We supply a big maker of ready-to-run model planes and small cars, and they want a standard analog hobby servo of the 25 g class from us, 100,000 a year. They reopen the price every year, so this is a cheap product and every piece and minute of assembly has to earn its place. At 6 V it must give 0.33 N m at stall and turn at 600 degrees a second. It also has to run from 4.8 V. It should hold 0.5 kg on a 20 mm horn for as long as the flight lasts. Some horns are only 10 mm long, and the shaft mustn't go slack sideways over a season. Keep it under 28 g with its lead. It's used in dry weather, so no waterproofing.

It drops into their existing trays: an opening of 36.5 x 16 mm, with a half-round notch of 3.5 radius in the middle of one end for the lead. Four rubber bushes sit on 43 x 7.5 mm, with necks 4.3 across and 2 long. The output axis is 6 mm from the middle, toward the lead. Stay within 22 mm below the mounting face, 16 mm above it and 54 mm overall length. Horns have the 25-tooth, 5.9 mm spline and a 2.6 mm tapping screw. The lead is at least 160 mm long, with the usual three-way 2.54 mm plug, plus in the middle. Neutral is a 1520 microsecond pulse, 50 a second; 900 to 2100 must give at least 55 degrees each way.

We have our own toolroom, moulding hall, presses, some lathes and mills, an electronics line and assembly benches. Outside we can get castings, sintered and turned parts, springs, motors, bearings, rubber, cable and cut sheet goods.

# The design

Sizes are in mm. z runs up from the underside, and x toward the lead from the middle of the case.

**1. What the horn asks of the shaft**

- Stall is 0.33 N m. On a 10 mm horn that is 0.33/0.010 = 33 N sideways.
- The lasting load is 0.5 × 9.81 × 0.020 = 0.098 N m. I rate the servo at 0.11 N m, a third of stall.
- 600 degrees a second is 100 rpm.

The case is 36 × 15.2, which leaves 0.25 at each end and 0.4 at each side of the opening. That width governs the gears and the motor.

**2. An upright motor at the end away from the lead**

The motor is a brushed can, 15.5 across, 12 over its flats and 13 long. Its flats face the long walls. Lying down, the same can would have to stand on edge to fit the width. It would also need a right-angle first stage. Upright, all shafts are parallel and the gears go in from above.

The potentiometer sits under the output shaft, and the control board lies below it, beside the motor.

**3. Four stages on two pins**

The stages are 10:52, 10:32, 9:27 and 9:25, or 138.7 to 1. At 75% efficiency the motor must give 0.33/(138.7 × 0.75) = 3.2 mN m. It gives about 3.4 behind the bridge and lead.

Three equal stages would save a gear, but each would need 5.2 to 1. With a 9-tooth pinion of module 0.5, the last wheel would have 47 teeth and a pitch diameter of 23.5, against a 16 mm opening. Shrunk to module 0.27 to fit, its teeth would see about 120 MPa at stall, or 180 with the notch at the root, more than even nylon with 50% glass bears.

Modules grow from 0.2 to 0.5 as the force grows. The first and third gears share a 1.5 pin. The second turns on a 1.2 pin almost directly over the motor, so a small hood on the deck bridges the motor pinion and carries that pin. The second gear is hollow and spins round the hood.

**4. Plastic teeth, and what they leave in reserve**

The last mesh carries 0.33/0.00625 = 53 N. With a form factor of 0.44, the root stress is 53/(3.6 × 0.5 × 0.44) = 67 MPa. The notch at the root raises this to about 100 MPa, an estimate still to be tested, while moist nylon with 30% glass breaks at 100 to 110. The lasting load asks only a third of that. But at the 0.35 N m I expect at stall, the root sees 100 × 0.35/0.33 = 106 MPa, so in that nylon a jammed rudder could strip the teeth and leave a plane out of control. The second gear's pinion is loaded as highly, with 27/(2.55 × 0.35 × 0.44) = 69 MPa before the notch, so the second, third and output gears are nylon with 50% glass, which bears about 150 MPa moist; it wears the moulds faster, and its shrinkage has to be tried out.

Brass gears would take blows better. But the four gears weigh about 1.9 g in plastic, and brass is over five times as dense. It would add about 8 g and bring the servo to 34 g, against a limit of 28.

The first gear is acetal, because it turns fastest and carries least. Its pinion takes 9.5 N at stall, so its roots see 9.5/(1.5 × 0.3 × 0.44) = 48 MPa before the notch, or 51 at 0.35 N m. The notch makes that about 76, but acetal yields at about 65 when cool and at less over a warm motor. So the first gear must change to the 50% glass nylon too, and the stall test must also be run hot. Pinions are shifted outward to strengthen their feet, and every root is one full round.

**5. Two ball bearings for the output**

The bearing centres are 12.6 apart, and the middle of the spline is 4.3 above the upper one. Horn push and tooth force (53/cos 25° = 58 N) together load the upper bearing with about 33 × 16.9/12.6 + 58 × 0.5 = 73 N and, at another horn angle, the lower with about 40 N. A plain bore in the roof would rub under that load and open up, which is the slackness the customer won't accept.

The upper bearing is 6 × 10 × 2.5, because its bore must pass over the 5.9 spline. The lower is 5 × 8 × 2.5, which leaves 0.9 of wall round the potentiometer's socket. Both static ratings are to be confirmed with the supplier.

At stall the third gear bends the long pin with about 160 N mm: 32 × 160/(π × 1.5³) = 480 MPa. Mild steel would yield, so both pins are hardened needle rollers.

**6. Stops before the sensor runs out**

A lug on the output gear meets two ribs in the top case, which leave it 180 degrees of travel. The potentiometer's track covers 220 degrees, so the stops protect it. At stall the lug presses with 0.33/0.0057 = 58 N on about 2.55 mm², or 23 MPa.

**7. Centre distances from one moulding**

The case has three pieces in PBT-GF30, which stays stiff and takes up little water. The middle case holds the motor, both pin feet, the lower bearing and the potentiometer, so one tool sets those positions. Seats lie within 0.05 of their true places, measured from the long pin's hole. Crush ribs take up the moulding tolerance on bearings, pins and motor boss, so none of these seats is machined.

The top case carries the flanges, upper bearing and stops. The upper bearing's load therefore reaches the tray without crossing a seam. The stall torque alone puts 0.33/0.043 = 8 N on each flange.

Four 1.4 × 22 screws run from the cover into the top case and clamp all three pieces. They reach 3.6 into their pilot holes.

**8. Wires and board**

An analog circuit compares the command pulse with one timed from the potentiometer, and drives the motor through a 1.8 A bridge; stall takes 1.1 A. When the motor has drawn over 0.4 A for 2 s, the board chops the current fast to hold it at 0.4 A, until the motor draws less. That still gives 0.35 × 0.4/1.1 = 0.13 N m, enough for the 0.5 kg, but a stronger load that lasts may push the horn back. The lead has three 1.1 mm cores. A soft grommet, squeezed between case and cover, grips them. The potentiometer's wires are folded once, so that the board comes out of the case for soldering. A foam pad keeps the board from rattling.

**Making**

- Case pieces: injection moulded. The potentiometer's clips are formed through windows in the deck, so the middle case needs no side cores.
- Gears: injection moulded. The three on pins are filled through the bore, which is then drilled out and reamed.
- Grommet: moulded TPE, with a side core for the wire slot.
- Board: etched, placed and reflowed. Pad and label: die cut.
- Bought: motor, potentiometer, bearings, pins, screws, wires, plug, and a brass motor pinion with a profile shift of +0.35.

**Assembly and service**

1. Clip in the potentiometer. Press the pinion onto the motor shaft, with the shaft's rear end on an anvil, then glue in the motor.
2. Press in the lower bearing. Slide the first gear under the hood into mesh, then press in both pins.
3. Add the second gear, the output gear, then the third gear, whose wheel overlaps the output wheel. Grease.
4. Press the upper bearing into the top case and fit it.
5. Thread the grommet on, solder the lead and the potentiometer's wires to the board, and fit pad and board. Solder the motor's wires, then fit plug and cover.
6. Drive four screws, test, and stick on the label.

The same four screws open the servo for a new second, third or output gear. The first gear is held by its pressed-in pin.

**Check against the brief**

- Stall torque 0.33 N m: to be tested; worked value 3.4 × 138.7 × 0.75 = 0.35 N m, for the 2 s that the board allows. The same test, with the stronger first gear, must show that the teeth bear it.
- Speed 600 degrees a second: to be tested. Before losses it is 16,000/138.7 × 6 = 690; I expect 640.
- Running from 4.8 V: to be tested; about 0.28 N m expected.
- 0.5 kg at 20 mm: to be tested for heat. The motor takes about 0.31 A on average, but in 50 bursts a second of 1.1 A, which makes 0.31 × 1.1 × 5.2 = 1.8 W.
- Neutral at 1520 microseconds and 55 degrees each way: to be tested; about 61 and 70 expected.
- No sideways slack after a season: to be tested.
- Mass under 28 g: met, 25.5 g.
- Opening, bushes, axis and spline: met, with 36 × 15.2 in 36.5 × 16, 4.3 slots on 43 × 7.5 in flanges 2 thick, the axis 6 from the middle, and 25 teeth on 5.9 with a 2.1 pilot for the 2.6 screw. The grommet stands 2.6 past the opening's end and just fits the half-round notch, 4.5 wide where that has 4.6.
- 22 below, 16 above, 54 long: met, at 20, 14.4 and 49.
- Lead and plug: met, 180 long against 160, with three ways at 2.54 and plus in the middle.
- Dry use: met; there are no seals beyond the grommet.
- Price and 100,000 a year: not costed; pieces, mould cavities and assembly minutes must be worked out before release.

Weak spots, which stay open:

- A blow, or a run into the stop at full speed, can strip teeth. The shock must be worked out, and the teeth widened if they can't bear it.
- A stall makes 6 × 1.1 = 6.6 W of heat, which in the long run can burn a hand or set a model alight. After 2 s the board brings the motor down to 0.4² × 5.2 = 0.8 W, but each new push of the stick against a jam can start the 2 s again. So the board must change, to let the 2 s recover only as the motor cools. The heat test must cover both cases and confirm the delay and the current.
- Neutral may vary by about 3 degrees between servos, which the transmitter's trim takes out. We must ask the buyer whether that will do; if not, the board needs a trimmer.
- The output may rock about 1.7 degrees. The last mesh alone gives 0.05/6.25 rad, or 0.5 degrees. This too is for the buyer to judge; less rock needs closer meshes.

design.py (build123d, millimetres) builds the pieces and their assembly, and ends with product, the parts list, where each made piece names the folder of its shop programs. Its other words: bodies: what moves as one, the first standing still; joins: how the copies of a body hold; joints: a tree, each at 0 in the pose drawn; stops: copies that meet at the end of a range; couples: gears, screws, belts and cables; cables: drawn only; order: each copy with the way it comes from, and how far; show: about six seconds of the product at work; stands: false if it is held, hung or bolted down; mounted: what a wall, door or bench holds; yearly: how many are made in a year; spec: the ratings, loads, sizes and flows of such a product; drives: what moves each axis; tools: tool points with their payload; tolerances: datums, sizes and fits that matter, by piece. Part 1 of 2:

FILE: design.py
"""Analog hobby servo of the 25 g class: three-piece case, four spur stages, output on two ball bearings."""
from math import acos, cos, degrees, pi, radians, sin, tan

from build123d import *


# Case. z = 0 is the bottom face and +x the cable end; the case pieces are built in this frame.
LENGTH, WIDTH, CORNER_R, EDGE_R = 36, 15.2, 1, 0.2
COVER_H, SEAM_Z, SEAM_CHAMFER = 1.8, 16.8, 0.1
DRAFT, SHUT_OFF = 0.5, 3  # degrees
WALL, RIB, ROOM_R, ROOT_R, GEAR_WALL, SHOULDER_WALL = 0.9, 0.8, 0.5, 0.3, 0.8, 1
LIP_H, LIP_PLAY, POCKET_PLAY, END_PLAY = 0.9, 0.04, 0.05, 0.2
LEAD_IN, SMALL_LEAD_IN, RELIEF = 0.3, 0.15, 0.1
CRUSH, CRUSH_R, CRUSH_COUNT, CRUSH_ROOM = 0.03, 0.3, 6, 0.04  # crush ribs: bite, radius, number in a round seat, and the room between them
SLOPE = tan(radians(DRAFT))
DECK_TOP = 16.1  # the deck lies below the seam, to make room for the gears
DECK_Z, RIM_INSET = DECK_TOP - WALL, (SEAM_Z - COVER_H) * SLOPE

# Mounting flanges: four open holes for the rubber bushes of a mini servo
FLANGE_SPAN, FLANGE_Z, FLANGE_T, FLANGE_R, FLANGE_BLEND, BLEND_RUN = 49, 20, 2, 0.8, 0.3, 35
MOUNT_X, MOUNT_Y, MOUNT_D, THROAT, THROAT_R = 43, 7.5, 4.3, 2.4, 0.4
EJECTOR_X, EJECTOR_D, EJECTOR_DEPTH = 19.4, 2.2, 0.1

# Shoulders, roof, label pad and shaft boss
SHOULDER_Z, SIDE_Z, SIDE_X, STEP_X, STEP_Z = 25.5, 28.7, 9.6, -10.2, 27.8
ROOF_Z, ROOF_H, ROOF_X0, ROOF_X1, ROOF_W, END_BEVEL, SIDE_BEVEL = 29.2, 3.3, -14.3, 13.5, 13.2, 30, 15
PAD_X, PAD_L, PAD_H, PAD_RIM = -7.25, 8.7, 0.4, 0.4
LABEL_L, LABEL_W, LABEL_T, LABEL_R, LABEL_SUNK = 7.7, 11.9, 0.2, 0.9, 0.15
BOSS_D, BOSS_EDGE, BOSS_H, BOSS_FLAT_D, SHAFT_HOLE = 12.2, 0.25, 0.5, 8.6, 6.3

# Case screws and bottom cover
SCREW_X, SCREW_Y, HEAD_D, HEAD_H, CROSS_L, CROSS_W = 32.8, 12, 2.2, 0.8, 1.6, 0.35
SCREW_D, SCREW_L, SCREW_THREAD, SCREW_PITCH = 1.4, 22, 7, 0.45
SCREW_HOLE, SCREW_PILOT, PILOT_Z0, PILOT_Z1, COLUMN_R = 1.6, 1.2, 19.3, 24.3, 1.65
RECESS_R, RECESS_H, COVER_EDGE_R, COVER_DRAFT = 1.35, 0.9, 0.45, 2
DIMPLE_D, DIMPLE_DEPTH, GATE_PIP_D = 2, 0.15, 1

# Gear train, motor first: (module, teeth of the pinion, teeth of the wheel, shift in modules, pressure angle). Pinions are shifted out, wheels in.
# The first stage has the stock pinion's 20 degrees, the others 25 for strong roots. At stall the teeth carry 3, 9.5, 27 and 53 N.
STAGES = [(0.2, 10, 52, 0.35, 20), (0.3, 10, 32, 0.3, 25), (0.35, 9, 27, 0.25, 25), (0.5, 9, 25, 0.25, 25)]  # 138.7 to 1
# Backlash is all off the wheels. With it, the bores' play and the room under each tip, the centres may be 0.05 off either way.
BACKLASH, ROOT_GAP, TOPPING = 0.05, 0.07, 0.005
CENTRES = [module * (small + large) / 2 for module, small, large, *_ in STAGES]
RATIOS = [large / small for _, small, large, *_ in STAGES]
OUTPUT_X = 6
MIDDLE_X = OUTPUT_X - CENTRES[3]
FAR_X, MOTOR_X = MIDDLE_X - CENTRES[2], MIDDLE_X - CENTRES[0]
LONG_PIN_D, LONG_PIN, LONG_PIN_Z, SHORT_PIN_D, SHORT_PIN, SHORT_PIN_Z = 1.5, 13.8, 14.6, 1.2, 10, 18.3
PIN_SNUG, PIN_SLIP, PIN_RIB_COUNT = 0.02, 0.03, 4  # the pins' room in the case and in the gears; crush ribs grip them in the deck
MIDDLE_BORE, FAR_BORE = LONG_PIN_D + PIN_SLIP, SHORT_PIN_D + PIN_SLIP
# Levels. Every gear floats 0.15 between plain thrust faces, and at the ends of that float toothed faces still stand 0.15 apart.
THRUST_Z, HOOD_TOP, ROOF_BOSS_Z, END_FLOAT, HUB_H = 16.3, 20.1, 26.25, 0.15, 0.2
GEAR1_Z, GEAR1_FACE, GEAR1_H = 16.35, 0.9, 2.8
GEAR2_Z, GEAR2_FACE, GEAR2_PINION, GEAR2_H, GEAR2_HUB_D = 17.55, 1.5, 3, 8.6, 2.4
CROWN_D, CROWN_H, CROWN_R, CROWN_NECK_D = 6.4, 3.5, 0.6, 4.2
GEAR3_Z, GEAR3_PINION, GEAR3_FACE, GEAR3_HUB_D = 19.4, 4, 2.6, 2.5
PINION_Z, PINION_L, PINION_BORE = 15.5, 2, 0.98
HOOD_D, HOOD_BORE, HOOD_Z, HOOD_CUT, HOOD_SHOULDER = 4.4, 3, 17.8, 0.6, 18.7  # the bridge over the pinion

# Output gear. Its end is the 25-tooth, 5.9 mm servo spline, with a pilot hole for a 2.6 tapping screw.
SPLINE_D, SPLINE_ROOT, SPLINE_TEETH, SPLINE_Z, SHAFT_TOP, SPLINE_END_R = 5.9, 5.35, 25, 29.1, 34.4, 0.5
GROOVE_FLOOR, GROOVE_MOUTH, GROOVE_DEPTH = 0.1, 0.62, 0.33
HORN_PILOT, HORN_MOUTH, HORN_MOUTH_H = 2.1, 3.3, 0.8
HORN_PILOT_DEPTH, SHAFT_DRAFT = 9.5, 0.6
WHEEL_Z, WHEEL_FACE, WHEEL_TIP_D, WHEEL_CORE_D, WHEEL_WEB = 19.4, 3.6, 13.1, 8.2, 1.6
HUB_Z, LOWER_COLLAR_D, UPPER_COLLAR_D, SOCKET_TOP, SOCKET_PLAY = 14, 5.6, 6.6, 22.7, 0.02
SOCKET_BITE, SOCKET_RIB_PITCH, SOCKET_RIB_L = 0.05, 1.4, 1.7  # two crush ribs in the socket
TRAVEL, LUG_ANGLE, LUG_R, LUG_H, STOP_ANGLE, STOP_Z = 180, 30, 6.3, 2.7, 13, 23.5

# Ball bearings: (bore, outside, width). The outer rings are pressed in between crush ribs; the journals slip into the inner rings.
UPPER_BEARING, LOWER_BEARING = (6, 10, 2.5), (5, 8, 2.5)  # MR106 and MR85ZZ
UPPER_BEARING_Z, LOWER_BEARING_Z = 26.2, DECK_TOP - LOWER_BEARING[2]
RING, CAGE_SUNK, SEAT_LEDGE, UNIT_PLAY, JOURNAL_PLAY = 0.4, 0.2, 0.8, 0.02, 0.02

# Motor and potentiometer
MOTOR_D, MOTOR_FLATS, MOTOR_L, MOTOR_Z, MOTOR_EDGE_R, MOTOR_RIB_PITCH, MOTOR_PLAY = 15.5, 12, 13, 14.5, 0.6, 6, 0.1  # a short can of the 030 section
MOTOR_BOSS_D, MOTOR_BOSS_H, MOTOR_CAP_H, MOTOR_SHAFT_D, MOTOR_SHAFT_L = 4, 0.8, 0.4, 1, 3
TAG_X, TAG_Y, TAG_L, TAG_W, TAG_T = 6, 4.8, 1.5, 0.8, 0.3  # solder tags, which lie flat
MOTOR_BACK_Z, STUB_Y = MOTOR_Z - MOTOR_L - END_PLAY, 3.45  # where the cover backs the motor, and the two stubs of its lip beside it
POT_Z, POT_H, POT_W, POT_FRONT, POT_TAIL, POT_R, POT_BUSH_D, POT_BUSH_H = 12.7, 4.5, 9.6, 5.8, 7, 0.5, 5, 0.7
POT_SHAFT_D, POT_FLAT, POT_SHAFT_L, POT_PIN_X, POT_PIN_PITCH, POT_PIN_L, POT_RIB_L = 3, 2.3, 6.5, 5.2, 2.5, 1.3, 2.5
CLIP_BARB, CLIP_NOSE, CLIP_BLADE, TAIL_CLIP_W, FRONT_CLIP_W, FRONT_CLIP_Y = 0.35, 1.3, 1, 3, 2, 3.4
CLIP_ROOM = 0.2  # between the barbs and the seated potentiometer, so that all three latch
CLIP_Z = POT_Z - POT_H - CLIP_ROOM
# Three clips round the potentiometer's shaft: (place, width)
CLIPS = [(Location((OUTPUT_X + POT_TAIL + POCKET_PLAY, 0)), TAIL_CLIP_W)] + [
    (Location((OUTPUT_X - POT_FRONT - POCKET_PLAY, side * FRONT_CLIP_Y), 180), FRONT_CLIP_W) for side in (-1, 1)]

# Lead, grommet and plug
WIRE_D, LEAD_Z, LEAD_L = 1.1, 3.3, 180
COLLAR_W, COLLAR_H, COLLAR_T, COLLAR_EDGE_R = 5.9, 3.7, 1.1, 0.3
NOSE_L, NOSE_ROOT, NOSE_TIP, GROMMET_R = 1.9, (5.1, 2.9), (4.5, 2.3), 0.5
NOTCH_W, NOTCH_H, NECK_L, INNER_COLLAR_T = 4.8, 2 * (LEAD_Z - COVER_H), 1, 0.8
NECK_W, NECK_H = NOTCH_W + 0.25, NOTCH_H + 0.35  # notch and cover squeeze the neck's wall by 15%, so that it grips the lead
GROMMET_X = LENGTH / 2 - (SEAM_Z - LEAD_Z) * SLOPE
PLUG_L, PLUG_W, PLUG_T, PLUG_PITCH, PLUG_KEY, PLUG_MOUTH, PLUG_WINDOW, PLUG_WINDOW_X = 14, 7.9, 2.6, 2.54, 0.5, 0.9, 2.5, 8.5  # three-way 2.54 mm servo plug
CONTACT_X, CONTACT_L, CONTACT_W, HEADER_PIN = 1.5, 11.5, 1.6, 0.64

# Control board, which lies with its chips toward the cover
BOARD_X0, BOARD_X1, BOARD_W, BOARD_T, BOARD_CORNER_X, BOARD_CORNER_Y, BOARD_END_W = 0.2, 15.9, 12.8, 0.8, 14.4, 5, 7
BOARD_Z, BOARD_PLAY, LEDGE_XS, POST_XS, POST_L, PARTITION_Z, PARTITION_W = LEAD_Z + WIRE_D / 2, 0.2, (2.4, 11.8), (2.4, 13.2), 1.6, 3.6, 2.6
LEAD_PAD_X, LEAD_PAD_PITCH, MOTOR_PAD_X, MOTOR_PAD_Y, POT_PAD_X = 14.2, 1.4, 1.4, 3.5, 14.2
MOTOR_WIRE_D, POT_WIRE_D, POT_FOLD_X = 0.6, 0.5, 8.2
FOAM_X, FOAM_L, FOAM_W, FOAM_R, FOAM_T = 2.8, 5, 5, 1, 4.5  # free thickness; the potentiometer squeezes it by 21%
BOARD_SIDE = [(BOARD_X0, BOARD_W / 2), (BOARD_CORNER_X, BOARD_W / 2), (BOARD_CORNER_X, BOARD_CORNER_Y), (BOARD_X1, BOARD_END_W / 2)]
BOARD_OUTLINE = [(x, -y) for x, y in BOARD_SIDE] + BOARD_SIDE[::-1]

UP = (Align.CENTER, Align.CENTER, Align.MIN)
DOWN = (Align.CENTER, Align.CENTER, Align.MAX)
ALONG = (Align.MIN, Align.CENTER, Align.CENTER)
OUTPUT_AXIS = Axis((OUTPUT_X, 0, 0), (0, 0, 1))
OUTPUT_SECTION = Plane(origin=(OUTPUT_X, 0, 0), x_dir=(1, 0, 0), z_dir=(0, -1, 0))


# Sketches
def level(z, x=0):
    """A horizontal sketch plane."""
    return Plane(origin=(x, 0, z))


def polar(r, angle):
    return r * cos(radians(angle)), r * sin(radians(angle))


def teeth(module, count, shift, pressure_angle, thinner, first, z):
    """An involute gear outline, with one tooth at the angle `first`. Each root is one full round, tangent to both flanks."""
    pitch_r, alpha, step = module * count / 2, radians(pressure_angle), 360 / count
    tip_r, root_r, base_r = pitch_r + module * (shift + 1), pitch_r + module * (shift - 1) - max(module / 4, ROOT_GAP), pitch_r * cos(alpha)

    def lean(r):
        """The flank's angle to the radius at r."""
        return acos(min(base_r / r, 1))

    def half(r):
        """Half the angle that a tooth takes at radius r."""
        return degrees((pi / 2 + 2 * shift * tan(alpha) - thinner / module) / count + tan(alpha) - alpha - tan(lean(r)) + lean(r))

    def bottom(r):
        """The root radius that a round gives which leaves the flanks at radius r."""
        gap = radians(step / 2 - half(r))
        return r * cos(gap) - r * sin(gap) * (1 - sin(lean(r) + gap)) / cos(lean(r) + gap)

    while 2 * tip_r * radians(half(tip_r)) < module / 4:  # pointed teeth are topped to a land of a quarter module
        tip_r -= TOPPING
    foot_r = root_r
    for _ in range(30):
        foot_r += root_r - bottom(foot_r)
    flank_r = max(foot_r, base_r)
    with BuildSketch(level(z), mode=Mode.PRIVATE) as outline:
        with BuildLine():
            for middle in (first + k * step for k in range(count)):
                for side in (-1, 1):
                    ThreePointArc(*[polar(r, middle + side * half(r)) for r in (flank_r, (flank_r + tip_r) / 2, tip_r)])
                    if foot_r < base_r:
                        Line(*[polar(r, middle + side * half(r)) for r in (foot_r, base_r)])
                ThreePointArc(*[polar(tip_r, middle + side * half(tip_r)) for side in (-1, 0, 1)])
                ThreePointArc(polar(foot_r, middle + half(foot_r)), polar(root_r, middle + step / 2), polar(foot_r, middle + step - half(foot_r)))
        make_face()
    return outline.sketch


def pinion(stage, toward, z):
    """The pinion of a stage, with a tooth facing its wheel at the angle `toward`."""
    module, count, _, shift, pressure_angle = STAGES[stage]
    return teeth(module, count, shift, pressure_angle, 0, toward, z)


def wheel(stage, toward, z):
    """The wheel of a stage, with a gap facing its pinion at the angle `toward`."""
    module, _, count, shift, pressure_angle = STAGES[stage]
    return teeth(module, count, -shift, pressure_angle, BACKLASH, toward + 180 / count, z)


def sector(r0, r1, start, end, z, x=0):
    with BuildSketch(level(z, x), mode=Mode.PRIVATE) as outline:
        with BuildLine():
            for r in (r0, r1):
                ThreePointArc(*[polar(r, a) for a in (start, (start + end) / 2, end)])
            for a in (start, end):
                Line(polar(r0, a), polar(r1, a))
        make_face()
    return outline.sketch


def corners(z, r):
    """The four corners of the case, each out to r round its screw."""
    reach = 2 * COLUMN_R
    with BuildSketch(level(z), mode=Mode.PRIVATE) as outline:
        with GridLocations(SCREW_X + reach, SCREW_Y + reach, 2, 2):
            RectangleRounded(reach + 2 * r, reach + 2 * r, r)
    return outline.sketch


def room(z, wall, shrink=0):
    """The inside outline of the case between its walls and screw columns, drawn in by `shrink`."""
    with BuildSketch(level(z), mode=Mode.PRIVATE) as outline:
        Rectangle(LENGTH - 2 * (wall + shrink), WIDTH - 2 * (wall + shrink))
        add(corners(0, COLUMN_R + shrink), mode=Mode.SUBTRACT)
        if shrink < ROOM_R:
            fillet(outline.vertices().filter_by(lambda v: min(LENGTH / 2 - abs(v.X), WIDTH / 2 - abs(v.Y)) < wall + shrink + 1e-6), ROOM_R - shrink)
    return outline.sketch


def roof_section(z, inset=0):
    """The bevelled roof block at height z, `inset` inside its faces."""
    ends, sides = ((ROOF_Z - z) * tan(radians(bevel)) - inset / cos(radians(bevel)) for bevel in (END_BEVEL, SIDE_BEVEL))
    with BuildSketch(level(z, (ROOF_X0 + ROOF_X1) / 2), mode=Mode.PRIVATE) as outline:
        Rectangle(ROOF_X1 - ROOF_X0 + 2 * ends, ROOF_W + 2 * sides)
    return outline.sketch


def above_shoulders(drop=0):
    """Side view of what is cut away above the sloping shoulders, lowered by `drop`."""
    end, past = LENGTH / 2, FLANGE_SPAN / 2
    line = [(-past, SHOULDER_Z), (-end, SHOULDER_Z), (STEP_X, STEP_Z), (-SIDE_X, SIDE_Z), (SIDE_X, SIDE_Z), (end, SHOULDER_Z), (past, SHOULDER_Z)]
    with BuildSketch(Plane.XZ, mode=Mode.PRIVATE) as outline:
        Polygon(*[(x, z - drop) for x, z in line], (past, SHAFT_TOP), (-past, SHAFT_TOP), align=None)
    return outline.sketch


def pot_flat(z, play=0):
    """The flatted section of the potentiometer shaft."""
    with BuildSketch(level(z), mode=Mode.PRIVATE) as outline:
        Circle((POT_SHAFT_D + play) / 2)
        with Locations((POT_FLAT - POT_SHAFT_D / 2 + play / 2, 0)):
            Rectangle(POT_SHAFT_D, 2 * POT_SHAFT_D, align=(Align.MIN, Align.CENTER), mode=Mode.SUBTRACT)
    return outline.sketch


def crush_rib(length):
    """A round rib that stands on the origin with its crest toward -x. Its lower end tapers, to lead in."""
    with BuildPart(mode=Mode.PRIVATE) as rib:
        with Locations((CRUSH_R, 0, LEAD_IN)):
            Cone(CRUSH_R / 2, CRUSH_R, LEAD_IN, align=DOWN)
            Cylinder(CRUSH_R, length - LEAD_IN, align=UP)
    return rib.part


# Case
def flange_blend():
    """The blend between the top of a flange and the end wall; it runs out round the wall's corners."""
    wall_x, top, straight = LENGTH / 2 - (FLANGE_T + 2 * FLANGE_BLEND) * SLOPE, FLANGE_Z + FLANGE_T, WIDTH / 2 - CORNER_R
    with BuildPart(mode=Mode.PRIVATE) as blend:
        with BuildSketch(Plane.XZ.offset(straight)) as section:
            with Locations((wall_x, top)):
                Rectangle(2 * FLANGE_BLEND, 2 * FLANGE_BLEND)
            with Locations((wall_x + FLANGE_BLEND, top + FLANGE_BLEND)):
                Circle(FLANGE_BLEND, mode=Mode.SUBTRACT)
        extrude(amount=-straight)
        revolve(section.sketch, Axis((LENGTH / 2 - CORNER_R, -straight, 0), (0, 0, -1)), BLEND_RUN)
        mirror(about=Plane.XZ)
    return blend.part


def top_case_skin():
    """The solid outside of the top case."""
    with BuildPart(mode=Mode.PRIVATE) as roof:
        loft([roof_section(ROOF_Z - ROOF_H), roof_section(ROOF_Z)])
        fillet(roof.edges() - roof.edges().group_by(Axis.Z)[0], EDGE_R)
        # label pad, with a rim round the label
        for z in (ROOF_Z - PAD_H, ROOF_Z + PAD_H):
            with BuildSketch(level(z, PAD_X)):
                Rectangle(PAD_L, ROOF_W + 2 * (ROOF_Z - z) * tan(radians(SIDE_BEVEL)))
        loft()
        with BuildSketch(level(ROOF_Z + PAD_H, PAD_X)):
            RectangleRounded(PAD_L - 2 * PAD_RIM, ROOF_W - 2 * PAD_RIM - 2 * PAD_H * tan(radians(SIDE_BEVEL)), EDGE_R)
        extrude(amount=-LABEL_SUNK, mode=Mode.SUBTRACT)
        # shaft boss
        with BuildSketch(OUTPUT_SECTION) as boss:
            Polygon((0, ROOF_Z), (BOSS_D / 2, ROOF_Z), ((BOSS_D - EDGE_R) / 2, ROOF_Z + BOSS_EDGE), (BOSS_FLAT_D / 2, ROOF_Z + BOSS_H), (0, ROOF_Z + BOSS_H), align=None)
            fillet(boss.vertices().sort_by(Axis.X)[-2], EDGE_R)
        revolve(axis=OUTPUT_AXIS)
    with BuildPart(mode=Mode.PRIVATE) as flanges:
        with BuildSketch(level(FLANGE_Z)):
            RectangleRounded(FLANGE_SPAN, WIDTH, FLANGE_R)
        extrude(amount=FLANGE_T, taper=DRAFT)
        with BuildSketch(level(FLANGE_Z)) as slots:  # four mounting holes, open to the tips
            with GridLocations(MOUNT_X, MOUNT_Y, 2, 2):
                Circle(MOUNT_D / 2)
            with GridLocations(FLANGE_SPAN, MOUNT_Y, 2, 2):
                Rectangle(FLANGE_SPAN - MOUNT_X, THROAT)
            fillet(slots.vertices().filter_by(lambda v: MOUNT_X / 2 < abs(v.X) < FLANGE_SPAN / 2), THROAT_R)
        fillet(flanges.edges().group_by(Axis.Z)[-1], EDGE_R)
        extrude(amount=FLANGE_T, mode=Mode.SUBTRACT)
    with BuildPart(mode=Mode.PRIVATE) as skin:
        with BuildSketch(level(FLANGE_Z)) as plan:
            RectangleRounded(LENGTH, WIDTH, CORNER_R)
        extrude(amount=ROOF_Z - FLANGE_Z, taper=DRAFT)
        extrude(above_shoulders(), amount=WIDTH, both=True, mode=Mode.SUBTRACT)
        fillet(skin.edges().filter_by(lambda e: e.bounding_box().min.Z > STOP_Z and (abs(e.center().Y) > ROOF_W / 2 or abs(e.center().X) > ROOF_X1)), EDGE_R)
        extrude(plan.sketch, amount=SEAM_Z - FLANGE_Z, taper=DRAFT)
        chamfer(skin.edges().group_by(Axis.Z)[0], SEAM_CHAMFER)
        add([flanges.part, roof.part])
        with PolarLocations(0, 2):
            add(flange_blend())
    return skin.part


def make_top_case():
    seat_r, seat_top, ceiling_z = UPPER_BEARING[1] / 2 + CRUSH_ROOM, UPPER_BEARING_Z + UPPER_BEARING[2] + END_FLOAT, ROOF_Z - WALL
    with BuildPart(mode=Mode.PRIVATE) as ceiling:  # it follows the shoulders and the roof block
        extrude(above_shoulders(SHOULDER_WALL), amount=WIDTH, both=True)
        loft([roof_section(STOP_Z, WALL), roof_section(ceiling_z, WALL)], mode=Mode.SUBTRACT)
    with BuildPart(mode=Mode.PRIVATE) as gear_room:
        extrude(room(SEAM_Z, GEAR_WALL), amount=ROOF_Z - SEAM_Z)
        draft(gear_room.faces().sort_by(Axis.Z)[1:-1], level(SEAM_Z), DRAFT)
        add(ceiling.part, mode=Mode.SUBTRACT)
        # end stops for the lug of the output gear, tied to wall and ceiling
        stop = (TRAVEL + LUG_ANGLE) / 2
        for start in (stop, -stop - STOP_ANGLE):
            extrude(sector(seat_r + RELIEF, WIDTH, start, start + STOP_ANGLE, STOP_Z, OUTPUT_X), amount=ROOF_Z - STOP_Z, dir=(0, 0, 1), mode=Mode.SUBTRACT)
    with BuildPart() as case:
        add(top_case_skin())
        add(gear_room.part, mode=Mode.SUBTRACT)
        # bearing housing, pin bosses and the ribs that tie them
        with BuildSketch(level(ROOF_BOSS_Z)):
            with Locations((OUTPUT_X, 0)):
                Circle(seat_r + RIB)
            for x, d in ((MIDDLE_X, LONG_PIN_D), (FAR_X, SHORT_PIN_D)):
                with Locations((x, 0)):
                    Circle(d / 2 + RIB)
        extrude(amount=ceiling_z - ROOF_BOSS_Z)
        with BuildSketch(level(ceiling_z)):
            with Locations(((FAR_X + OUTPUT_X) / 2, 0)):
                Rectangle(OUTPUT_X - FAR_X, RIB)
            with Locations((MIDDLE_X, 0)):
                Rectangle(RIB, WIDTH - 2 * GEAR_WALL)
        extrude(amount=ROOF_BOSS_Z + LEAD_IN - ceiling_z)
        # bearing seat, with a lead-in, a relief over the inner ring and crush ribs
        with BuildSketch(OUTPUT_SECTION):
            Polygon((0, ROOF_BOSS_Z), (seat_r + LEAD_IN, ROOF_BOSS_Z), (seat_r, ROOF_BOSS_Z + LEAD_IN), (seat_r, seat_top), (seat_r - SEAT_LEDGE, seat_top),
                    (seat_r - SEAT_LEDGE, seat_top + RELIEF), (SHAFT_HOLE / 2, seat_top + RELIEF), (SHAFT_HOLE / 2, SHAFT_TOP), (0, SHAFT_TOP), align=None)
        revolve(axis=OUTPUT_AXIS, mode=Mode.SUBTRACT)
        with Locations((OUTPUT_X, 0, ROOF_BOSS_Z + LEAD_IN)), PolarLocations(UPPER_BEARING[1] / 2 - CRUSH, CRUSH_COUNT):
            add(crush_rib(seat_top - ROOF_BOSS_Z - LEAD_IN))
        # blind holes for the gear pins
        for x, bore, pin_top in ((MIDDLE_X, LONG_PIN_D + PIN_SNUG, LONG_PIN_Z + LONG_PIN), (FAR_X, SHORT_PIN_D + PIN_SNUG, SHORT_PIN_Z + SHORT_PIN)):
            with Locations((x, 0, ROOF_BOSS_Z)):
                Cylinder(bore / 2, pin_top + END_FLOAT - ROOF_BOSS_Z, align=UP, mode=Mode.SUBTRACT)
                Cone(bore / 2 + LEAD_IN, bore / 2, LEAD_IN, align=UP, mode=Mode.SUBTRACT)
        # stepped pilot holes for the case screws
        with Locations(level(SEAM_Z)), GridLocations(SCREW_X, SCREW_Y, 2, 2):
            Cylinder(SCREW_HOLE / 2, PILOT_Z0 - SEAM_Z, align=UP, mode=Mode.SUBTRACT)
            Cylinder(SCREW_PILOT / 2, PILOT_Z1 - SEAM_Z, align=UP, mode=Mode.SUBTRACT)
        with Locations(level(PILOT_Z0)), GridLocations(SCREW_X, SCREW_Y, 2, 2):
            Cone(SCREW_HOLE / 2, SCREW_PILOT / 2, LEAD_IN, align=UP, mode=Mode.SUBTRACT)
        # ejector marks under the flanges
        with Locations(level(FLANGE_Z)), GridLocations(2 * EJECTOR_X, 0, 2, 1):
            Cylinder(EJECTOR_D / 2, EJECTOR_DEPTH, align=UP, mode=Mode.SUBTRACT)
    return case.part


def hood_core():
    """The room for the motor pinion, which opens the hood toward the first gear."""
    with BuildPart(mode=Mode.PRIVATE) as core:
        with BuildSketch(level(MOTOR_Z, MOTOR_X)):
            Circle(HOOD_BORE / 2 + (DECK_TOP - MOTOR_Z) * tan(radians(SHUT_OFF)))
        extrude(amount=HOOD_Z - MOTOR_Z, taper=SHUT_OFF)
    return core.part


def clip(width, top):
    """An arm that hangs from the deck at `top`, with its barb toward -x."""
    with BuildPart(mode=Mode.PRIVATE) as arm:
        for z in (CLIP_Z - CLIP_NOSE, top):
            with BuildSketch(level(z)):
                Rectangle(RIB + (z - CLIP_Z + CLIP_NOSE) * tan(radians(SHUT_OFF + DRAFT)), width - RELIEF + 2 * (z - CLIP_Z) * SLOPE, align=(Align.MIN, Align.CENTER))
        loft()
        with BuildSketch(Plane.XZ):
            barb_x = -POCKET_PLAY - CLIP_BARB
            Polygon((0, CLIP_Z - CLIP_NOSE), (0, CLIP_Z), (barb_x, CLIP_Z), (barb_x, CLIP_Z - LEAD_IN), align=None)
        extrude(amount=width / 2 - RELIEF, both=True)
    return arm.part


def clip_windows():
    """The windows in the deck through which the barbs of the potentiometer's clips are formed."""
    with BuildPart(mode=Mode.PRIVATE) as windows:
        with BuildSketch(level(CLIP_Z)):
            for place, width in CLIPS:
                with Locations(place):
                    Rectangle(CLIP_BLADE, width, align=(Align.MAX, Align.CENTER))
        extrude(amount=SEAM_Z - CLIP_Z, taper=-SHUT_OFF)
    return windows.part


def gear_well():
    """The hollow inside the spigot, down to the deck."""
    with BuildPart(mode=Mode.PRIVATE) as well:
        extrude(room(DECK_TOP, GEAR_WALL, LIP_PLAY + RIB), amount=SEAM_Z + LIP_H - DECK_TOP)
    return well.part


def make_middle_case():
    seat_r, bush_r, boss_r = LOWER_BEARING[1] / 2 + CRUSH_ROOM, (POT_BUSH_D + POCKET_PLAY) / 2, MOTOR_BOSS_D / 2 + CRUSH_ROOM
    inner_y, ledge_z, rib_top = WIDTH / 2 - WALL, BOARD_Z + BOARD_T + BOARD_PLAY, DECK_Z + WALL / 2
    with BuildPart(mode=Mode.PRIVATE) as motor_room:
        extrude(room(COVER_H, RIM_INSET + WALL), amount=DECK_Z - COVER_H)
        draft(motor_room.faces().sort_by(Axis.Z)[1:-1], level(COVER_H), DRAFT)
        fillet(motor_room.edges().group_by(Axis.Z)[-1], ROOT_R)
    with BuildPart() as case:
        with BuildSketch(level(SEAM_Z)):
            RectangleRounded(LENGTH, WIDTH, CORNER_R)
        extrude(amount=COVER_H - SEAM_Z, taper=DRAFT)
        chamfer(case.edges().group_by(Axis.Z)[0], SEAM_CHAMFER / 2)
        add(motor_room.part, mode=Mode.SUBTRACT)
        # spigot for the top case
        extrude(room(SEAM_Z, GEAR_WALL, LIP_PLAY), amount=LIP_H)
        chamfer(case.edges().group_by(Axis.Z)[-1], LEAD_IN)
        add(gear_well(), mode=Mode.SUBTRACT)
        # motor seat and the boss of the long pin under the deck, on a rib that runs to the bearing housing
        with BuildSketch(level(MOTOR_Z)):
            with Locations((MOTOR_X, 0)):
                Circle(MOTOR_BOSS_D / 2 + WALL)
                Rectangle(RIB, 2 * inner_y)
            with Locations((MIDDLE_X, 0)):
                Circle(LONG_PIN_D / 2 + RIB)
                Rectangle(LONG_PIN_D / 2 + 2 * RIB, PARTITION_W, align=(Align.MIN, Align.CENTER))
            with Locations((OUTPUT_X - seat_r, 0)):
                Rectangle(LENGTH / 2 - WALL + OUTPUT_X - seat_r, RIB, align=(Align.MAX, Align.CENTER))
        extrude(amount=DECK_Z - MOTOR_Z)
        # partition and ribs of the motor pocket
        gap = MOTOR_PLAY + (MOTOR_Z - PARTITION_Z) * SLOPE
        with BuildSketch(level(PARTITION_Z, MOTOR_X)):
            with Locations((MOTOR_D / 2 + gap, 0)):
                Rectangle(RIB, PARTITION_W, align=(Align.MIN, Align.CENTER))
            with GridLocations(MOTOR_RIB_PITCH, MOTOR_FLATS + 2 * gap + RIB, 2, 2):
                Rectangle(RIB, RIB)
            with Locations((-MOTOR_D / 2 - gap, 0)):
                Rectangle(RIB, RIB, align=(Align.MAX, Align.CENTER))
        extrude(amount=rib_top - PARTITION_Z, taper=-DRAFT)
        # ribs that key the potentiometer and end as the board's ledges
        rib_y = POT_W / 2 + POCKET_PLAY + (POT_Z - ledge_z) * SLOPE
        with BuildSketch(level(ledge_z)):
            with Locations(*[(x, side * (rib_y + inner_y) / 2) for x in LEDGE_XS for side in (-1, 1)]):
                Rectangle(RIB, inner_y - rib_y)
        extrude(amount=rib_top - ledge_z, taper=-DRAFT)
        # crush ribs on them, which hold its body against turning
        with Locations(*[Location((x, side * (POT_W / 2 - CRUSH), POT_Z - POT_RIB_L), side * 90) for x in LEDGE_XS for side in (-1, 1)]):
            add(crush_rib(rib_top - POT_Z + POT_RIB_L))
        # potentiometer clips
        for place, width in CLIPS:
            with Locations(place):
                add(clip(width, rib_top))
        add(clip_windows(), mode=Mode.SUBTRACT)
        # lower bearing housing with crush ribs; its floor centres the potentiometer
        with Locations((OUTPUT_X, 0, POT_Z)):
            Cylinder(seat_r + RIB, DECK_Z - POT_Z, align=UP)
        with BuildSketch(OUTPUT_SECTION):
            Polygon((0, POT_Z), (bush_r + SMALL_LEAD_IN, POT_Z), (bush_r, POT_Z + SMALL_LEAD_IN), (bush_r, LOWER_BEARING_Z - RELIEF), (seat_r - SEAT_LEDGE, LOWER_BEARING_Z - RELIEF),
                    (seat_r - SEAT_LEDGE, LOWER_BEARING_Z), (seat_r, LOWER_BEARING_Z), (seat_r, DECK_TOP - LEAD_IN), (seat_r + LEAD_IN, DECK_TOP), (0, DECK_TOP), align=None)
        revolve(axis=OUTPUT_AXIS, mode=Mode.SUBTRACT)
        with Locations(Location((OUTPUT_X, 0, DECK_TOP - LEAD_IN), (180, 0, 0))), PolarLocations(LOWER_BEARING[1] / 2 - CRUSH, CRUSH_COUNT):
            add(crush_rib(LOWER_BEARING[2] - LEAD_IN))
        # hood over the motor pinion, which carries the short pin
        with BuildSketch(level(DECK_TOP, MOTOR_X)):
            Circle(HOOD_D / 2)
            with Locations((HOOD_CUT, 0)):
                Rectangle(HOOD_D, HOOD_D, align=(Align.MIN, Align.CENTER), mode=Mode.SUBTRACT)
        extrude(amount=HOOD_SHOULDER - DECK_TOP)
        with Locations((FAR_X, 0, HOOD_Z)):
            Cylinder(SHORT_PIN_D / 2 + RIB, HOOD_TOP - HOOD_Z, align=UP)
        add(hood_core(), mode=Mode.SUBTRACT)
        # seat of the motor's boss, whose crush ribs centre it while the glue sets
        with Locations((MOTOR_X, 0, MOTOR_Z)):
            Cylinder(boss_r, MOTOR_BOSS_H + RELIEF, align=UP, mode=Mode.SUBTRACT)
            Cone(boss_r + SMALL_LEAD_IN, boss_r, SMALL_LEAD_IN, align=UP, mode=Mode.SUBTRACT)
        with Locations((MOTOR_X, 0, MOTOR_Z + SMALL_LEAD_IN)), PolarLocations(MOTOR_BOSS_D / 2 - CRUSH, CRUSH_COUNT):
            add(crush_rib(MOTOR_BOSS_H))
        # thrust boss of the first gear, and the holes with crush ribs into which the pins are pressed
        with Locations((MIDDLE_X, 0, DECK_TOP)):
            Cylinder(LONG_PIN_D / 2 + RIB, THRUST_Z - DECK_TOP, align=UP)
        for x, d, floor, top in ((MIDDLE_X, LONG_PIN_D, MOTOR_Z, THRUST_Z), (FAR_X, SHORT_PIN_D, SHORT_PIN_Z, HOOD_TOP)):
            hole_r = (d + PIN_SNUG) / 2
            with Locations((x, 0, top)):
                Cylinder(hole_r, top - floor, align=DOWN, mode=Mode.SUBTRACT)
                Cone(hole_r, hole_r + SMALL_LEAD_IN, SMALL_LEAD_IN, align=DOWN, mode=Mode.SUBTRACT)
            with Locations(Location((x, 0, top - RELIEF), (180, 0, 0))), PolarLocations(d / 2 - CRUSH, PIN_RIB_COUNT):
                add(crush_rib(top - RELIEF - floor))
        # holes for the case screws, drafted from half way to both ends
        with BuildSketch(level((COVER_H + SEAM_Z) / 2)):
            with GridLocations(SCREW_X, SCREW_Y, 2, 2):
                Circle(SCREW_HOLE / 2)
        extrude(amount=(SEAM_Z - COVER_H) / 2, both=True, taper=-DRAFT, mode=Mode.SUBTRACT)
        # notch for the grommet
        with BuildSketch(Plane.YZ.offset(LENGTH / 2)) as notch:
            with Locations((0, LEAD_Z)):
                Trapezoid(NOTCH_W + 2 * NOTCH_H * SLOPE, NOTCH_H, 90 - DRAFT)
            fillet(notch.vertices().group_by(Axis.Y)[-1], GROMMET_R)
        extrude(amount=-2 * WALL, mode=Mode.SUBTRACT)
    return case.part


def cover_tray():
    """The hollow of the bottom cover, with room for the motor and the grommet's inner collar."""
    with BuildPart(mode=Mode.PRIVATE) as tray:
        extrude(room(WALL, RIM_INSET + WALL, RIB / 2), amount=COVER_H - WALL)
        with Locations((LENGTH / 2 - RIM_INSET - WALL, 0, WALL)):
            Box(2 * INNER_COLLAR_T, COLLAR_W + 2 * LEAD_IN, COVER_H - WALL, align=(Align.MAX, Align.CENTER, Align.MIN))
        with BuildSketch(level(MOTOR_BACK_Z, MOTOR_X)):
            Circle(MOTOR_D / 2 + END_PLAY)
            Rectangle(LENGTH, MOTOR_FLATS + 2 * RELIEF, mode=Mode.INTERSECT)
        extrude(amount=COVER_H - MOTOR_BACK_Z)
    return tray.part


def make_bottom_cover():
    rim = RIM_INSET + WALL
    with BuildPart(mode=Mode.PRIVATE) as lip:  # it locates the cover; it is left out at the grommet, and round the motor but for two stubs
        extrude(room(WALL, rim, LIP_PLAY), amount=COVER_H + LIP_H - WALL)
        chamfer(lip.edges().group_by(Axis.Z)[-1], LEAD_IN)
        extrude(room(WALL, rim, LIP_PLAY + RIB), amount=COVER_H + LIP_H, mode=Mode.SUBTRACT)
        with BuildSketch():
            with Locations((MIDDLE_X, 0)):
                Rectangle(LENGTH, WIDTH, align=(Align.MAX, Align.CENTER))
            with Locations((rim + LIP_PLAY + RIB - LENGTH / 2, 0)), GridLocations(0, 2 * STUB_Y, 1, 2):
                Rectangle(2 * RIB, RIB, align=(Align.MAX, Align.CENTER), mode=Mode.SUBTRACT)
            Rectangle(LENGTH, COLLAR_W + 2 * LEAD_IN, align=(Align.MIN, Align.CENTER))
        extrude(amount=BOARD_Z, mode=Mode.SUBTRACT)
    with BuildPart() as cover:
        with BuildSketch(level(COVER_H)):
            RectangleRounded(LENGTH - 2 * RIM_INSET, WIDTH - 2 * RIM_INSET, CORNER_R - RIM_INSET)
        extrude(amount=-COVER_H, taper=COVER_DRAFT)
        fillet(cover.edges().group_by(Axis.Z)[0], COVER_EDGE_R)
        # open corner recesses for the screw heads
        extrude(corners(0, RECESS_R), amount=RECESS_H, mode=Mode.SUBTRACT)
        with GridLocations(SCREW_X, SCREW_Y, 2, 2):
            Cylinder(SCREW_HOLE / 2, COVER_H, align=UP, mode=Mode.SUBTRACT)
        # gate dimple
        Cylinder(DIMPLE_D / 2, DIMPLE_DEPTH, align=UP, mode=Mode.SUBTRACT)
        Cylinder(GATE_PIP_D / 2, DIMPLE_DEPTH, align=UP)
        # tray, lip, posts under the board and a rib that backs the motor
        add(cover_tray(), mode=Mode.SUBTRACT)
        add(lip.part)
        post_y = WIDTH / 2 - rim - LIP_PLAY - LEAD_IN - RIB / 2
        with Locations(*[(x, side * post_y, WALL) for x in POST_XS for side in (-1, 1)]):
            Box(POST_L, RIB, BOARD_Z - WALL, align=UP)
        with Locations((MOTOR_X - MOTOR_RIB_PITCH / 2, 0, WALL)):
            Box(RIB, MOTOR_FLATS + RIB, MOTOR_BACK_Z - WALL, align=UP)
    return cover.part


# Gears
def make_output_gear():
    """Its origin is on its axis, at the level of the case's bottom face."""
    hub_r, seat_r, wheel_top = (LOWER_BEARING[0] - JOURNAL_PLAY) / 2, (UPPER_BEARING[0] - JOURNAL_PLAY) / 2, WHEEL_Z + WHEEL_FACE
    web_z, mouth_z, floor_z, slope = wheel_top - WHEEL_WEB, SHAFT_TOP - HORN_MOUTH_H, SHAFT_TOP - HORN_PILOT_DEPTH, tan(radians(SHAFT_DRAFT))
    spline_taper, pilot_taper = (SHAFT_TOP - SPLINE_Z) * slope / 2, HORN_PILOT_DEPTH * slope / 2
    with BuildPart(mode=Mode.PRIVATE) as groove:
        for z, deeper in ((SPLINE_Z, -spline_taper), (SHAFT_TOP, spline_taper)):
            with BuildSketch(level(z, SPLINE_ROOT / 2 - deeper)):
                floor, mouth = (GROOVE_FLOOR + deeper) / 2, (GROOVE_MOUTH + deeper) / 2
                Polygon((0, -floor), (GROOVE_DEPTH, -mouth), (GROOVE_DEPTH, mouth), (0, floor), align=None)
        loft()
    with BuildPart() as gear:
        # wheel; its teeth are topped to clear the case, and bevelled below to clear the first gear's pinion
        with Locations(level(WHEEL_Z)):
            Cylinder(WHEEL_TIP_D / 2, WHEEL_FACE, align=UP)
        chamfer(gear.edges().group_by(Axis.Z)[0], LEAD_IN)
        extrude(wheel(3, 180, WHEEL_Z), amount=WHEEL_FACE, mode=Mode.INTERSECT)
        with BuildSketch(level(WHEEL_Z)):
            Circle(WHEEL_CORE_D / 2)
        extrude(amount=WHEEL_FACE - WHEEL_WEB, taper=2 * DRAFT, mode=Mode.SUBTRACT)
        # shaft: two bearing seats with their shoulders, the spline's blank and the hole for the horn screw
        with BuildSketch(Plane.XZ) as shaft:
            Polygon((0, HUB_Z), (hub_r - LEAD_IN, HUB_Z), (hub_r, HUB_Z + LEAD_IN), (hub_r, DECK_TOP),
                    (LOWER_COLLAR_D / 2, DECK_TOP), (LOWER_COLLAR_D / 2 + (web_z - DECK_TOP) * slope, web_z),
                    (UPPER_COLLAR_D / 2 + (UPPER_BEARING_Z - web_z) * slope, web_z), (UPPER_COLLAR_D / 2, UPPER_BEARING_Z),
                    (seat_r, UPPER_BEARING_Z), (seat_r, SPLINE_Z - 2 * LEAD_IN), (SPLINE_D / 2 + spline_taper, SPLINE_Z - LEAD_IN), (SPLINE_D / 2 - spline_taper, SHAFT_TOP),
                    (HORN_MOUTH / 2, SHAFT_TOP), (HORN_MOUTH / 2 - RELIEF, mouth_z), (HORN_PILOT / 2 + pilot_taper, mouth_z - LEAD_IN),
                    (HORN_PILOT / 2 - pilot_taper, floor_z), (0, floor_z), align=None)
            fillet(shaft.vertices().group_by(Axis.Y)[-1].sort_by(Axis.X)[-1], SPLINE_END_R)
        revolve(axis=Axis.Z)
        fillet(gear.edges().filter_by(GeomType.CIRCLE).filter_by_position(Axis.Z, web_z - RELIEF, web_z + RELIEF), ROOT_R)
        with PolarLocations(0, SPLINE_TEETH):
            add(groove.part, mode=Mode.SUBTRACT)
        # stop lug, and the socket that closes on the tip of the potentiometer shaft
        extrude(sector(seat_r, LUG_R, -LUG_ANGLE / 2, LUG_ANGLE / 2, wheel_top), amount=LUG_H, dir=(0, 0, 1))
        extrude(pot_flat(HUB_Z, SOCKET_PLAY + 2 * (POT_Z + POT_SHAFT_L - HUB_Z) * slope), amount=SOCKET_TOP - HUB_Z, taper=SHAFT_DRAFT, mode=Mode.SUBTRACT)
        # crush ribs that bite into the shaft's flat and take up its play
        rib_z = POT_Z + POT_SHAFT_L - SOCKET_RIB_L
        with Locations(level(rib_z, POT_FLAT - POT_SHAFT_D / 2 - SOCKET_BITE)), GridLocations(0, SOCKET_RIB_PITCH, 1, 2):
            add(crush_rib(SOCKET_TOP - rib_z))
    return gear.part


def make_first_gear(bore=MIDDLE_BORE):
    with BuildPart() as gear:
        extrude(wheel(0, 180, 0), amount=GEAR1_FACE)
        extrude(pinion(1, 180, GEAR1_FACE), amount=GEAR1_H - GEAR1_FACE)
        Cylinder(bore / 2, GEAR1_H, align=UP, mode=Mode.SUBTRACT)
        with Locations((0, 0, GEAR1_H)):
            Cone(MIDDLE_BORE / 2, MIDDLE_BORE / 2 + SMALL_LEAD_IN, SMALL_LEAD_IN, align=DOWN, mode=Mode.SUBTRACT)
    return gear.part


def make_second_gear(bore=FAR_BORE):  # its crown covers the hood
    with BuildPart() as gear:
        extrude(wheel(1, 0, 0), amount=GEAR2_FACE)
        with BuildSketch(Plane.XZ) as crown:
            Polygon((0, GEAR2_FACE), (CROWN_D / 2, GEAR2_FACE), (CROWN_D / 2 - CROWN_H * SLOPE, CROWN_H), (0, CROWN_H), align=None)
            fillet(crown.vertices().group_by(Axis.Y)[-1].sort_by(Axis.X)[-1], CROWN_R)
        revolve(axis=Axis.Z)
        pinion_z = GEAR2_H - HUB_H - GEAR2_PINION
        with Locations((0, 0, CROWN_H)):  # a neck, which carries the pinion's teeth at their foot
            Cylinder(CROWN_NECK_D / 2, pinion_z - CROWN_H, align=UP)
        extrude(pinion(2, 0, pinion_z), amount=GEAR2_PINION)
        with Locations((0, 0, GEAR2_H)):
            Cylinder(GEAR2_HUB_D / 2, HUB_H, align=DOWN)
        with BuildSketch(Plane.XZ) as hollow:
            Polygon((0, 0), (CROWN_D / 2 - RIB, 0), (CROWN_D / 2 - RIB - CROWN_H * SLOPE, CROWN_H - WALL), (0, CROWN_H - WALL), align=None)
            fillet(hollow.vertices().group_by(Axis.Y)[-1].sort_by(Axis.X)[-1], ROOT_R)
        revolve(axis=Axis.Z, mode=Mode.SUBTRACT)
        Cylinder(bore / 2, GEAR2_H, align=UP, mode=Mode.SUBTRACT)
        with Locations((0, 0, CROWN_H - WALL)):
            Cone(FAR_BORE / 2 + LEAD_IN, FAR_BORE / 2, LEAD_IN, align=UP, mode=Mode.SUBTRACT)
    return gear.part


def make_third_gear(bore=MIDDLE_BORE):  # a plain hub at each end takes the thrust
    with BuildPart() as gear:
        extrude(pinion(3, 0, 0), amount=GEAR3_PINION)
        extrude(wheel(2, 180, GEAR3_PINION), amount=GEAR3_FACE)
        with Locations((0, 0, -HUB_H)):
            Cylinder(GEAR3_HUB_D / 2, GEAR3_PINION + GEAR3_FACE + 2 * HUB_H, align=UP)
            Cylinder(bore / 2, GEAR3_PINION + GEAR3_FACE + 2 * HUB_H, align=UP, mode=Mode.SUBTRACT)
            Cone(MIDDLE_BORE / 2 + SMALL_LEAD_IN, MIDDLE_BORE / 2, SMALL_LEAD_IN, align=UP, mode=Mode.SUBTRACT)
    return gear.part


# Grommet, board, pad and label
def make_grommet():
    """Its origin is the middle of the lead, in the outer face of the case wall."""
    with BuildPart() as grommet:
        for x, width, height, length in ((0, COLLAR_W, COLLAR_H, COLLAR_T), (0, NECK_W, NECK_H, -NECK_L), (-NECK_L, COLLAR_W, COLLAR_H, -INNER_COLLAR_T)):
            with BuildSketch(Plane.YZ.offset(x)):
                RectangleRounded(width, height, GROMMET_R)
            extrude(amount=length)
        fillet(grommet.edges().group_by(Axis.X)[-1], COLLAR_EDGE_R)
        for x, size in ((COLLAR_T, NOSE_ROOT), (COLLAR_T + NOSE_L, NOSE_TIP)):
            with BuildSketch(Plane.YZ.offset(x)):
                RectangleRounded(*size, GROMMET_R)
        loft()
        fillet(grommet.edges().group_by(Axis.X)[-1], EDGE_R)
        with BuildSketch(Plane.YZ):
            SlotOverall(3 * WIRE_D, WIRE_D)
        extrude(amount=COLLAR_T + NOSE_L, both=True, mode=Mode.SUBTRACT)
    return grommet.part


def make_control_board():  # its corners are cut for the screw columns
    with BuildPart() as board:
        with BuildSketch():
            Polygon(*BOARD_OUTLINE, align=None)
        extrude(amount=BOARD_T)
    return board.part


def make_foam_pad():  # it keeps board and potentiometer from rattling
    with BuildPart() as pad:
        with BuildSketch():
            RectangleRounded(FOAM_L, FOAM_W, FOAM_R)
        extrude(amount=FOAM_T)
    return pad.part


def make_label():
    with BuildPart() as label:
        with BuildSketch():
            RectangleRounded(LABEL_L, LABEL_W, LABEL_R)
        extrude(amount=LABEL_T)
    return label.part

# Bought parts
def make_case_screw():
    with BuildPart() as screw:
        Cylinder(HEAD_D / 2, HEAD_H, align=UP)
        fillet(screw.edges().group_by(Axis.Z)[-1], HEAD_H / 2)
        Cylinder(SCREW_D / 2, SCREW_L, align=DOWN)
        chamfer(screw.edges().group_by(Axis.Z)[0], LEAD_IN)
        for plane in (Plane.XZ, Plane.YZ):  # cross recess
            with BuildSketch(plane):
                Polygon((-CROSS_L / 2, HEAD_H), (-CROSS_W / 2, RELIEF), (CROSS_W / 2, RELIEF), (CROSS_L / 2, HEAD_H), align=None)
            extrude(amount=CROSS_W / 2, both=True, mode=Mode.SUBTRACT)
    return screw.part


def make_gear_pin(d, length):
    with BuildPart() as pin:
        Cylinder(d / 2, length, align=UP)
        chamfer(pin.edges().filter_by(GeomType.CIRCLE), SMALL_LEAD_IN)
    return pin.part


def make_motor_pinion():
    with BuildPart() as gear:
        extrude(pinion(0, 0, 0), amount=PINION_L)
        Cylinder(PINION_BORE / 2, PINION_L, align=UP, mode=Mode.SUBTRACT)
    return gear.part


def make_inner_ring(bearing):
    bore, _, width = bearing
    with BuildPart() as ring:
        Cylinder(bore / 2 + RING, width, align=UP)
        Cylinder(bore / 2, width, align=UP, mode=Mode.SUBTRACT)
    return ring.part


def make_outer_ring(bearing):  # with the space of the balls and cage
    bore, outside, width = bearing
    with BuildPart() as ring:
        Cylinder(outside / 2, width, align=UP)
        with Locations((0, 0, 0), (0, 0, width - CAGE_SUNK)):
            Cylinder(outside / 2 - RING, CAGE_SUNK, align=UP, mode=Mode.SUBTRACT)
        Cylinder(bore / 2 + RING + UNIT_PLAY, width, align=UP, mode=Mode.SUBTRACT)
    return ring.part


def make_motor():  # its origin is the middle of its front face
    with BuildPart() as motor:
        with BuildSketch():
            Circle(MOTOR_D / 2)
            Rectangle(MOTOR_D, MOTOR_FLATS, mode=Mode.INTERSECT)
        extrude(amount=-MOTOR_L)
        fillet(motor.edges().group_by(Axis.Z)[-1], MOTOR_EDGE_R)
        Cylinder(MOTOR_BOSS_D / 2, MOTOR_BOSS_H, align=UP)
        with Locations((0, 0, -MOTOR_L)):
            Cylinder(MOTOR_BOSS_D / 2, MOTOR_CAP_H, align=DOWN)
            with Locations((TAG_X, TAG_Y), (TAG_X, -TAG_Y)):
                Box(TAG_L, TAG_W, TAG_T, align=DOWN)
        with Locations((0, 0, MOTOR_BOSS_H)):  # the rear bearing is open, so that an anvil pin reaches the shaft's end
            Cylinder(MOTOR_SHAFT_D / 2 + UNIT_PLAY, MOTOR_BOSS_H + MOTOR_L + MOTOR_CAP_H, align=DOWN, mode=Mode.SUBTRACT)
    return motor.part


def make_motor_shaft():
    with BuildPart() as shaft:
        with Locations((0, 0, MOTOR_SHAFT_L)):
            Cylinder(MOTOR_SHAFT_D / 2, MOTOR_SHAFT_L + MOTOR_L + MOTOR_CAP_H - END_PLAY, align=DOWN)
        chamfer(shaft.edges().group_by(Axis.Z)[-1], SMALL_LEAD_IN)
    return shaft.part


def make_potentiometer():  # its origin is on its axis, in the face that seats
    with BuildPart() as pot:
        with BuildSketch():
            with Locations(((POT_TAIL - POT_FRONT) / 2, 0)):
                RectangleRounded(POT_TAIL + POT_FRONT, POT_W, POT_R)
        extrude(amount=-POT_H)
        Cylinder(POT_BUSH_D / 2, POT_BUSH_H, align=UP)
        with Locations((POT_PIN_X, 0, -POT_H)), GridLocations(0, POT_PIN_PITCH, 1, 3):
            Box(TAG_T, TAG_W, POT_PIN_L, align=DOWN)
        with Locations((0, 0, POT_BUSH_H)):
            Cylinder(POT_SHAFT_D / 2 + UNIT_PLAY, POT_H, align=DOWN, mode=Mode.SUBTRACT)
    return pot.part


def make_potentiometer_shaft():
    with BuildPart() as shaft:
        with Locations((0, 0, POT_BUSH_H)):
            Cylinder(POT_SHAFT_D / 2, POT_H - END_PLAY, align=DOWN)
        extrude(pot_flat(POT_BUSH_H), amount=POT_SHAFT_L - POT_BUSH_H)
        chamfer(shaft.edges().group_by(Axis.Z)[-1], LEAD_IN)
    return shaft.part


def make_plug():
    """Its origin is the middle of the face where the wires enter; it points along +x."""
    with BuildPart() as plug:
        Box(PLUG_L, PLUG_W, PLUG_T, align=ALONG)
        chamfer(plug.edges().filter_by(Axis.X).group_by(Axis.Z)[0], PLUG_KEY)  # the bevels key it
        with GridLocations(0, PLUG_PITCH, 1, 3):
            Box(CONTACT_X + CONTACT_L, CONTACT_W, CONTACT_W, align=ALONG, mode=Mode.SUBTRACT)
            Box(PLUG_L, PLUG_MOUTH, PLUG_MOUTH, align=ALONG, mode=Mode.SUBTRACT)
            with Locations((PLUG_WINDOW_X, 0, 0)):  # latch windows
                Box(PLUG_WINDOW, CONTACT_W, PLUG_T, align=UP, mode=Mode.SUBTRACT)
    return plug.part


def make_plug_contact():
    with BuildPart() as contact:
        Box(CONTACT_L, CONTACT_W, CONTACT_W, align=ALONG)
        with Locations((CONTACT_L / 2, 0, 0)):  # socket for a 0.64 square header pin
            Box(CONTACT_L, HEADER_PIN, HEADER_PIN, align=ALONG, mode=Mode.SUBTRACT)
    return contact.part


# The lead lies in loops behind the case: (length, turn in degrees, height at the end) of each stretch from the grommet on
LYING, QUARTER = 0.6, 9.5
LEFT, RIGHT = (QUARTER, 90, LYING), (QUARTER, -90, LYING)
LEAD_WAY = [(5, 20, LEAD_Z), (13, 0, LEAD_Z), (9, 70, 2.5), (32, 0, LYING), LEFT, (13, 0, LYING), LEFT, LEFT, (8, 0, LYING), RIGHT, RIGHT, (26, 0, LYING), LEFT, LEFT]
LEAD_FAN = LEAD_L - sum(stretch[0] for stretch in LEAD_WAY)  # where the cores part to enter the plug


def lead_stations():
    """Place and heading of the lead's middle at the grommet and after each stretch."""
    x, y, heading = GROMMET_X + COLLAR_T + NOSE_L, 0, 0
    stations = [(x, y, LEAD_Z, heading)]
    for length, turn, z in LEAD_WAY + [(LEAD_FAN, 0, PLUG_T / 2)]:
        dx, dy = polar(2 * length / radians(turn) * sin(radians(turn / 2)) if turn else length, heading + turn / 2)
        x, y, heading = x + dx, y + dy, heading + turn
        stations.append((x, y, z, heading))
    return stations


*LEAD_STATIONS, (PLUG_X, PLUG_Y, PLUG_Z, PLUG_HEADING) = lead_stations()
PLUG_PLACE = Location((PLUG_X, PLUG_Y, PLUG_Z), (0, 0, PLUG_HEADING))


def wire(d, colour, *way):
    return {"d": d, "finish": f"{colour} plastic", "through": [["case", list(place), list(heading)] for place, heading in way]}


def lead_core(side, colour):
    """One core of the lead, from its pad on the board through the grommet into its contact."""
    way = [((LEAD_PAD_X, side * LEAD_PAD_PITCH, LEAD_Z), (1, 0, 0)), ((GROMMET_X - NECK_L - INNER_COLLAR_T, side * WIRE_D, LEAD_Z), (1, 0, 0))]
    for x, y, z, heading in LEAD_STATIONS:
        dx, dy = polar(side * WIRE_D, heading + 90)
        way.append(((x + dx, y + dy, z), (*polar(1, heading), 0)))
    way += [((PLUG_PLACE * Location((x, side * PLUG_PITCH, 0))).position, (*polar(1, PLUG_HEADING), 0)) for x in (0, CONTACT_X)]
    return wire(WIRE_D, colour, *way)


def motor_wire(side, colour):
    """From a tag of the motor, past the partition, to its pad."""
    return wire(MOTOR_WIRE_D, colour, ((MOTOR_X + TAG_X + TAG_L / 2, side * TAG_Y, MOTOR_Z - MOTOR_L - TAG_T / 2), (1, 0, 0)),
                ((MOTOR_PAD_X, side * MOTOR_PAD_Y, BOARD_Z - MOTOR_WIRE_D / 2), (1, 0, 0)))


def pot_wire(side, colour):
    """From a pin of the potentiometer to its pad on the back of the board. It is folded once, so that the board comes out of the case to be soldered."""
    y, high, low = side * POT_PIN_PITCH, POT_Z - POT_H - POT_WIRE_D / 2 - POCKET_PLAY, BOARD_Z + BOARD_T + POT_WIRE_D / 2
    back, on = (-1, 0, 0), (1, 0, 0)
    return wire(POT_WIRE_D, colour, ((OUTPUT_X + POT_PIN_X - TAG_T / 2, y, high), back), ((POT_FOLD_X, y, high), back),
                ((POT_FOLD_X - (high - low) / 2, y, (high + low) / 2), (0, 0, -1)), ((POT_FOLD_X, y, low), on), ((POT_PAD_X, y, low), on))


if __name__ == "__main__":
    screw, contact = make_case_screw(), make_plug_contact()
    assembly = Compound(children=[
        Location() * make_middle_case(),  # Middle case-1
        Location() * make_top_case(),  # Top case-1
        Location() * make_bottom_cover(),  # Bottom cover-1
        *[Location((sx * SCREW_X / 2, sy * SCREW_Y / 2, RECESS_H), (180, 0, 45)) * screw for sx in (-1, 1) for sy in (-1, 1)],  # Case screw
        Location((PAD_X, 0, ROOF_Z + PAD_H - LABEL_SUNK)) * make_label(),  # Label-1
        Location((OUTPUT_X, 0, 0)) * make_output_gear(),  # Output gear-1
        Location((OUTPUT_X, 0, UPPER_BEARING_Z)) * make_outer_ring(UPPER_BEARING),  # Upper bearing outer ring-1
        Location((OUTPUT_X, 0, UPPER_BEARING_Z)) * make_inner_ring(UPPER_BEARING),  # Upper bearing inner ring-1
        Location((OUTPUT_X, 0, LOWER_BEARING_Z)) * make_outer_ring(LOWER_BEARING),  # Lower bearing outer ring-1
        Location((OUTPUT_X, 0, LOWER_BEARING_Z)) * make_inner_ring(LOWER_BEARING),  # Lower bearing inner ring-1
        Location((MIDDLE_X, 0, GEAR3_Z)) * make_third_gear(),  # Third gear-1
        Location((FAR_X, 0, GEAR2_Z)) * make_second_gear(),  # Second gear-1
        Location((MIDDLE_X, 0, GEAR1_Z)) * make_first_gear(),  # First gear-1
        Location((MIDDLE_X, 0, LONG_PIN_Z)) * make_gear_pin(LONG_PIN_D, LONG_PIN),  # Long gear pin-1
        Location((FAR_X, 0, SHORT_PIN_Z)) * make_gear_pin(SHORT_PIN_D, SHORT_PIN),  # Short gear pin-1
        Location((MOTOR_X, 0, PINION_Z)) * make_motor_pinion(),  # Motor pinion-1
        Location((MOTOR_X, 0, MOTOR_Z)) * make_motor(),  # Motor-1
        Location((MOTOR_X, 0, MOTOR_Z)) * make_motor_shaft(),  # Motor shaft-1
        Location((OUTPUT_X, 0, POT_Z)) * make_potentiometer(),  # Potentiometer-1
        Location((OUTPUT_X, 0, POT_Z)) * make_potentiometer_shaft(),  # Potentiometer shaft-1
        Location((0, 0, BOARD_Z + BOARD_T), (180, 0, 0)) * make_control_board(),  # Control board-1
        Location((FOAM_X, 0, BOARD_Z + BOARD_T)) * make_foam_pad(),  # Foam pad-1
        Location((GROMMET_X, 0, LEAD_Z)) * make_grommet(),  # Grommet-1
        PLUG_PLACE * make_plug(),  # Plug-1
        *[PLUG_PLACE * Location((CONTACT_X, side * PLUG_PITCH, 0)) * contact for side in (-1, 0, 1)],  # Plug contact
    ])

CASE_BLACK = "#2a3136 plastic"
MOTOR = "brushed DC motor 15.5 x 12 x 13, iron rotor, 6 V, 16000 rpm, stall 3.6 mN m at 1.15 A, open rear bearing"
POTENTIOMETER = "servo potentiometer 5 kOhm linear, 220 degrees, 9.6 mm, flatted shaft 3 mm"
PLUG = "servo plug, 3 crimp sockets at 2.54 mm, 3 A"
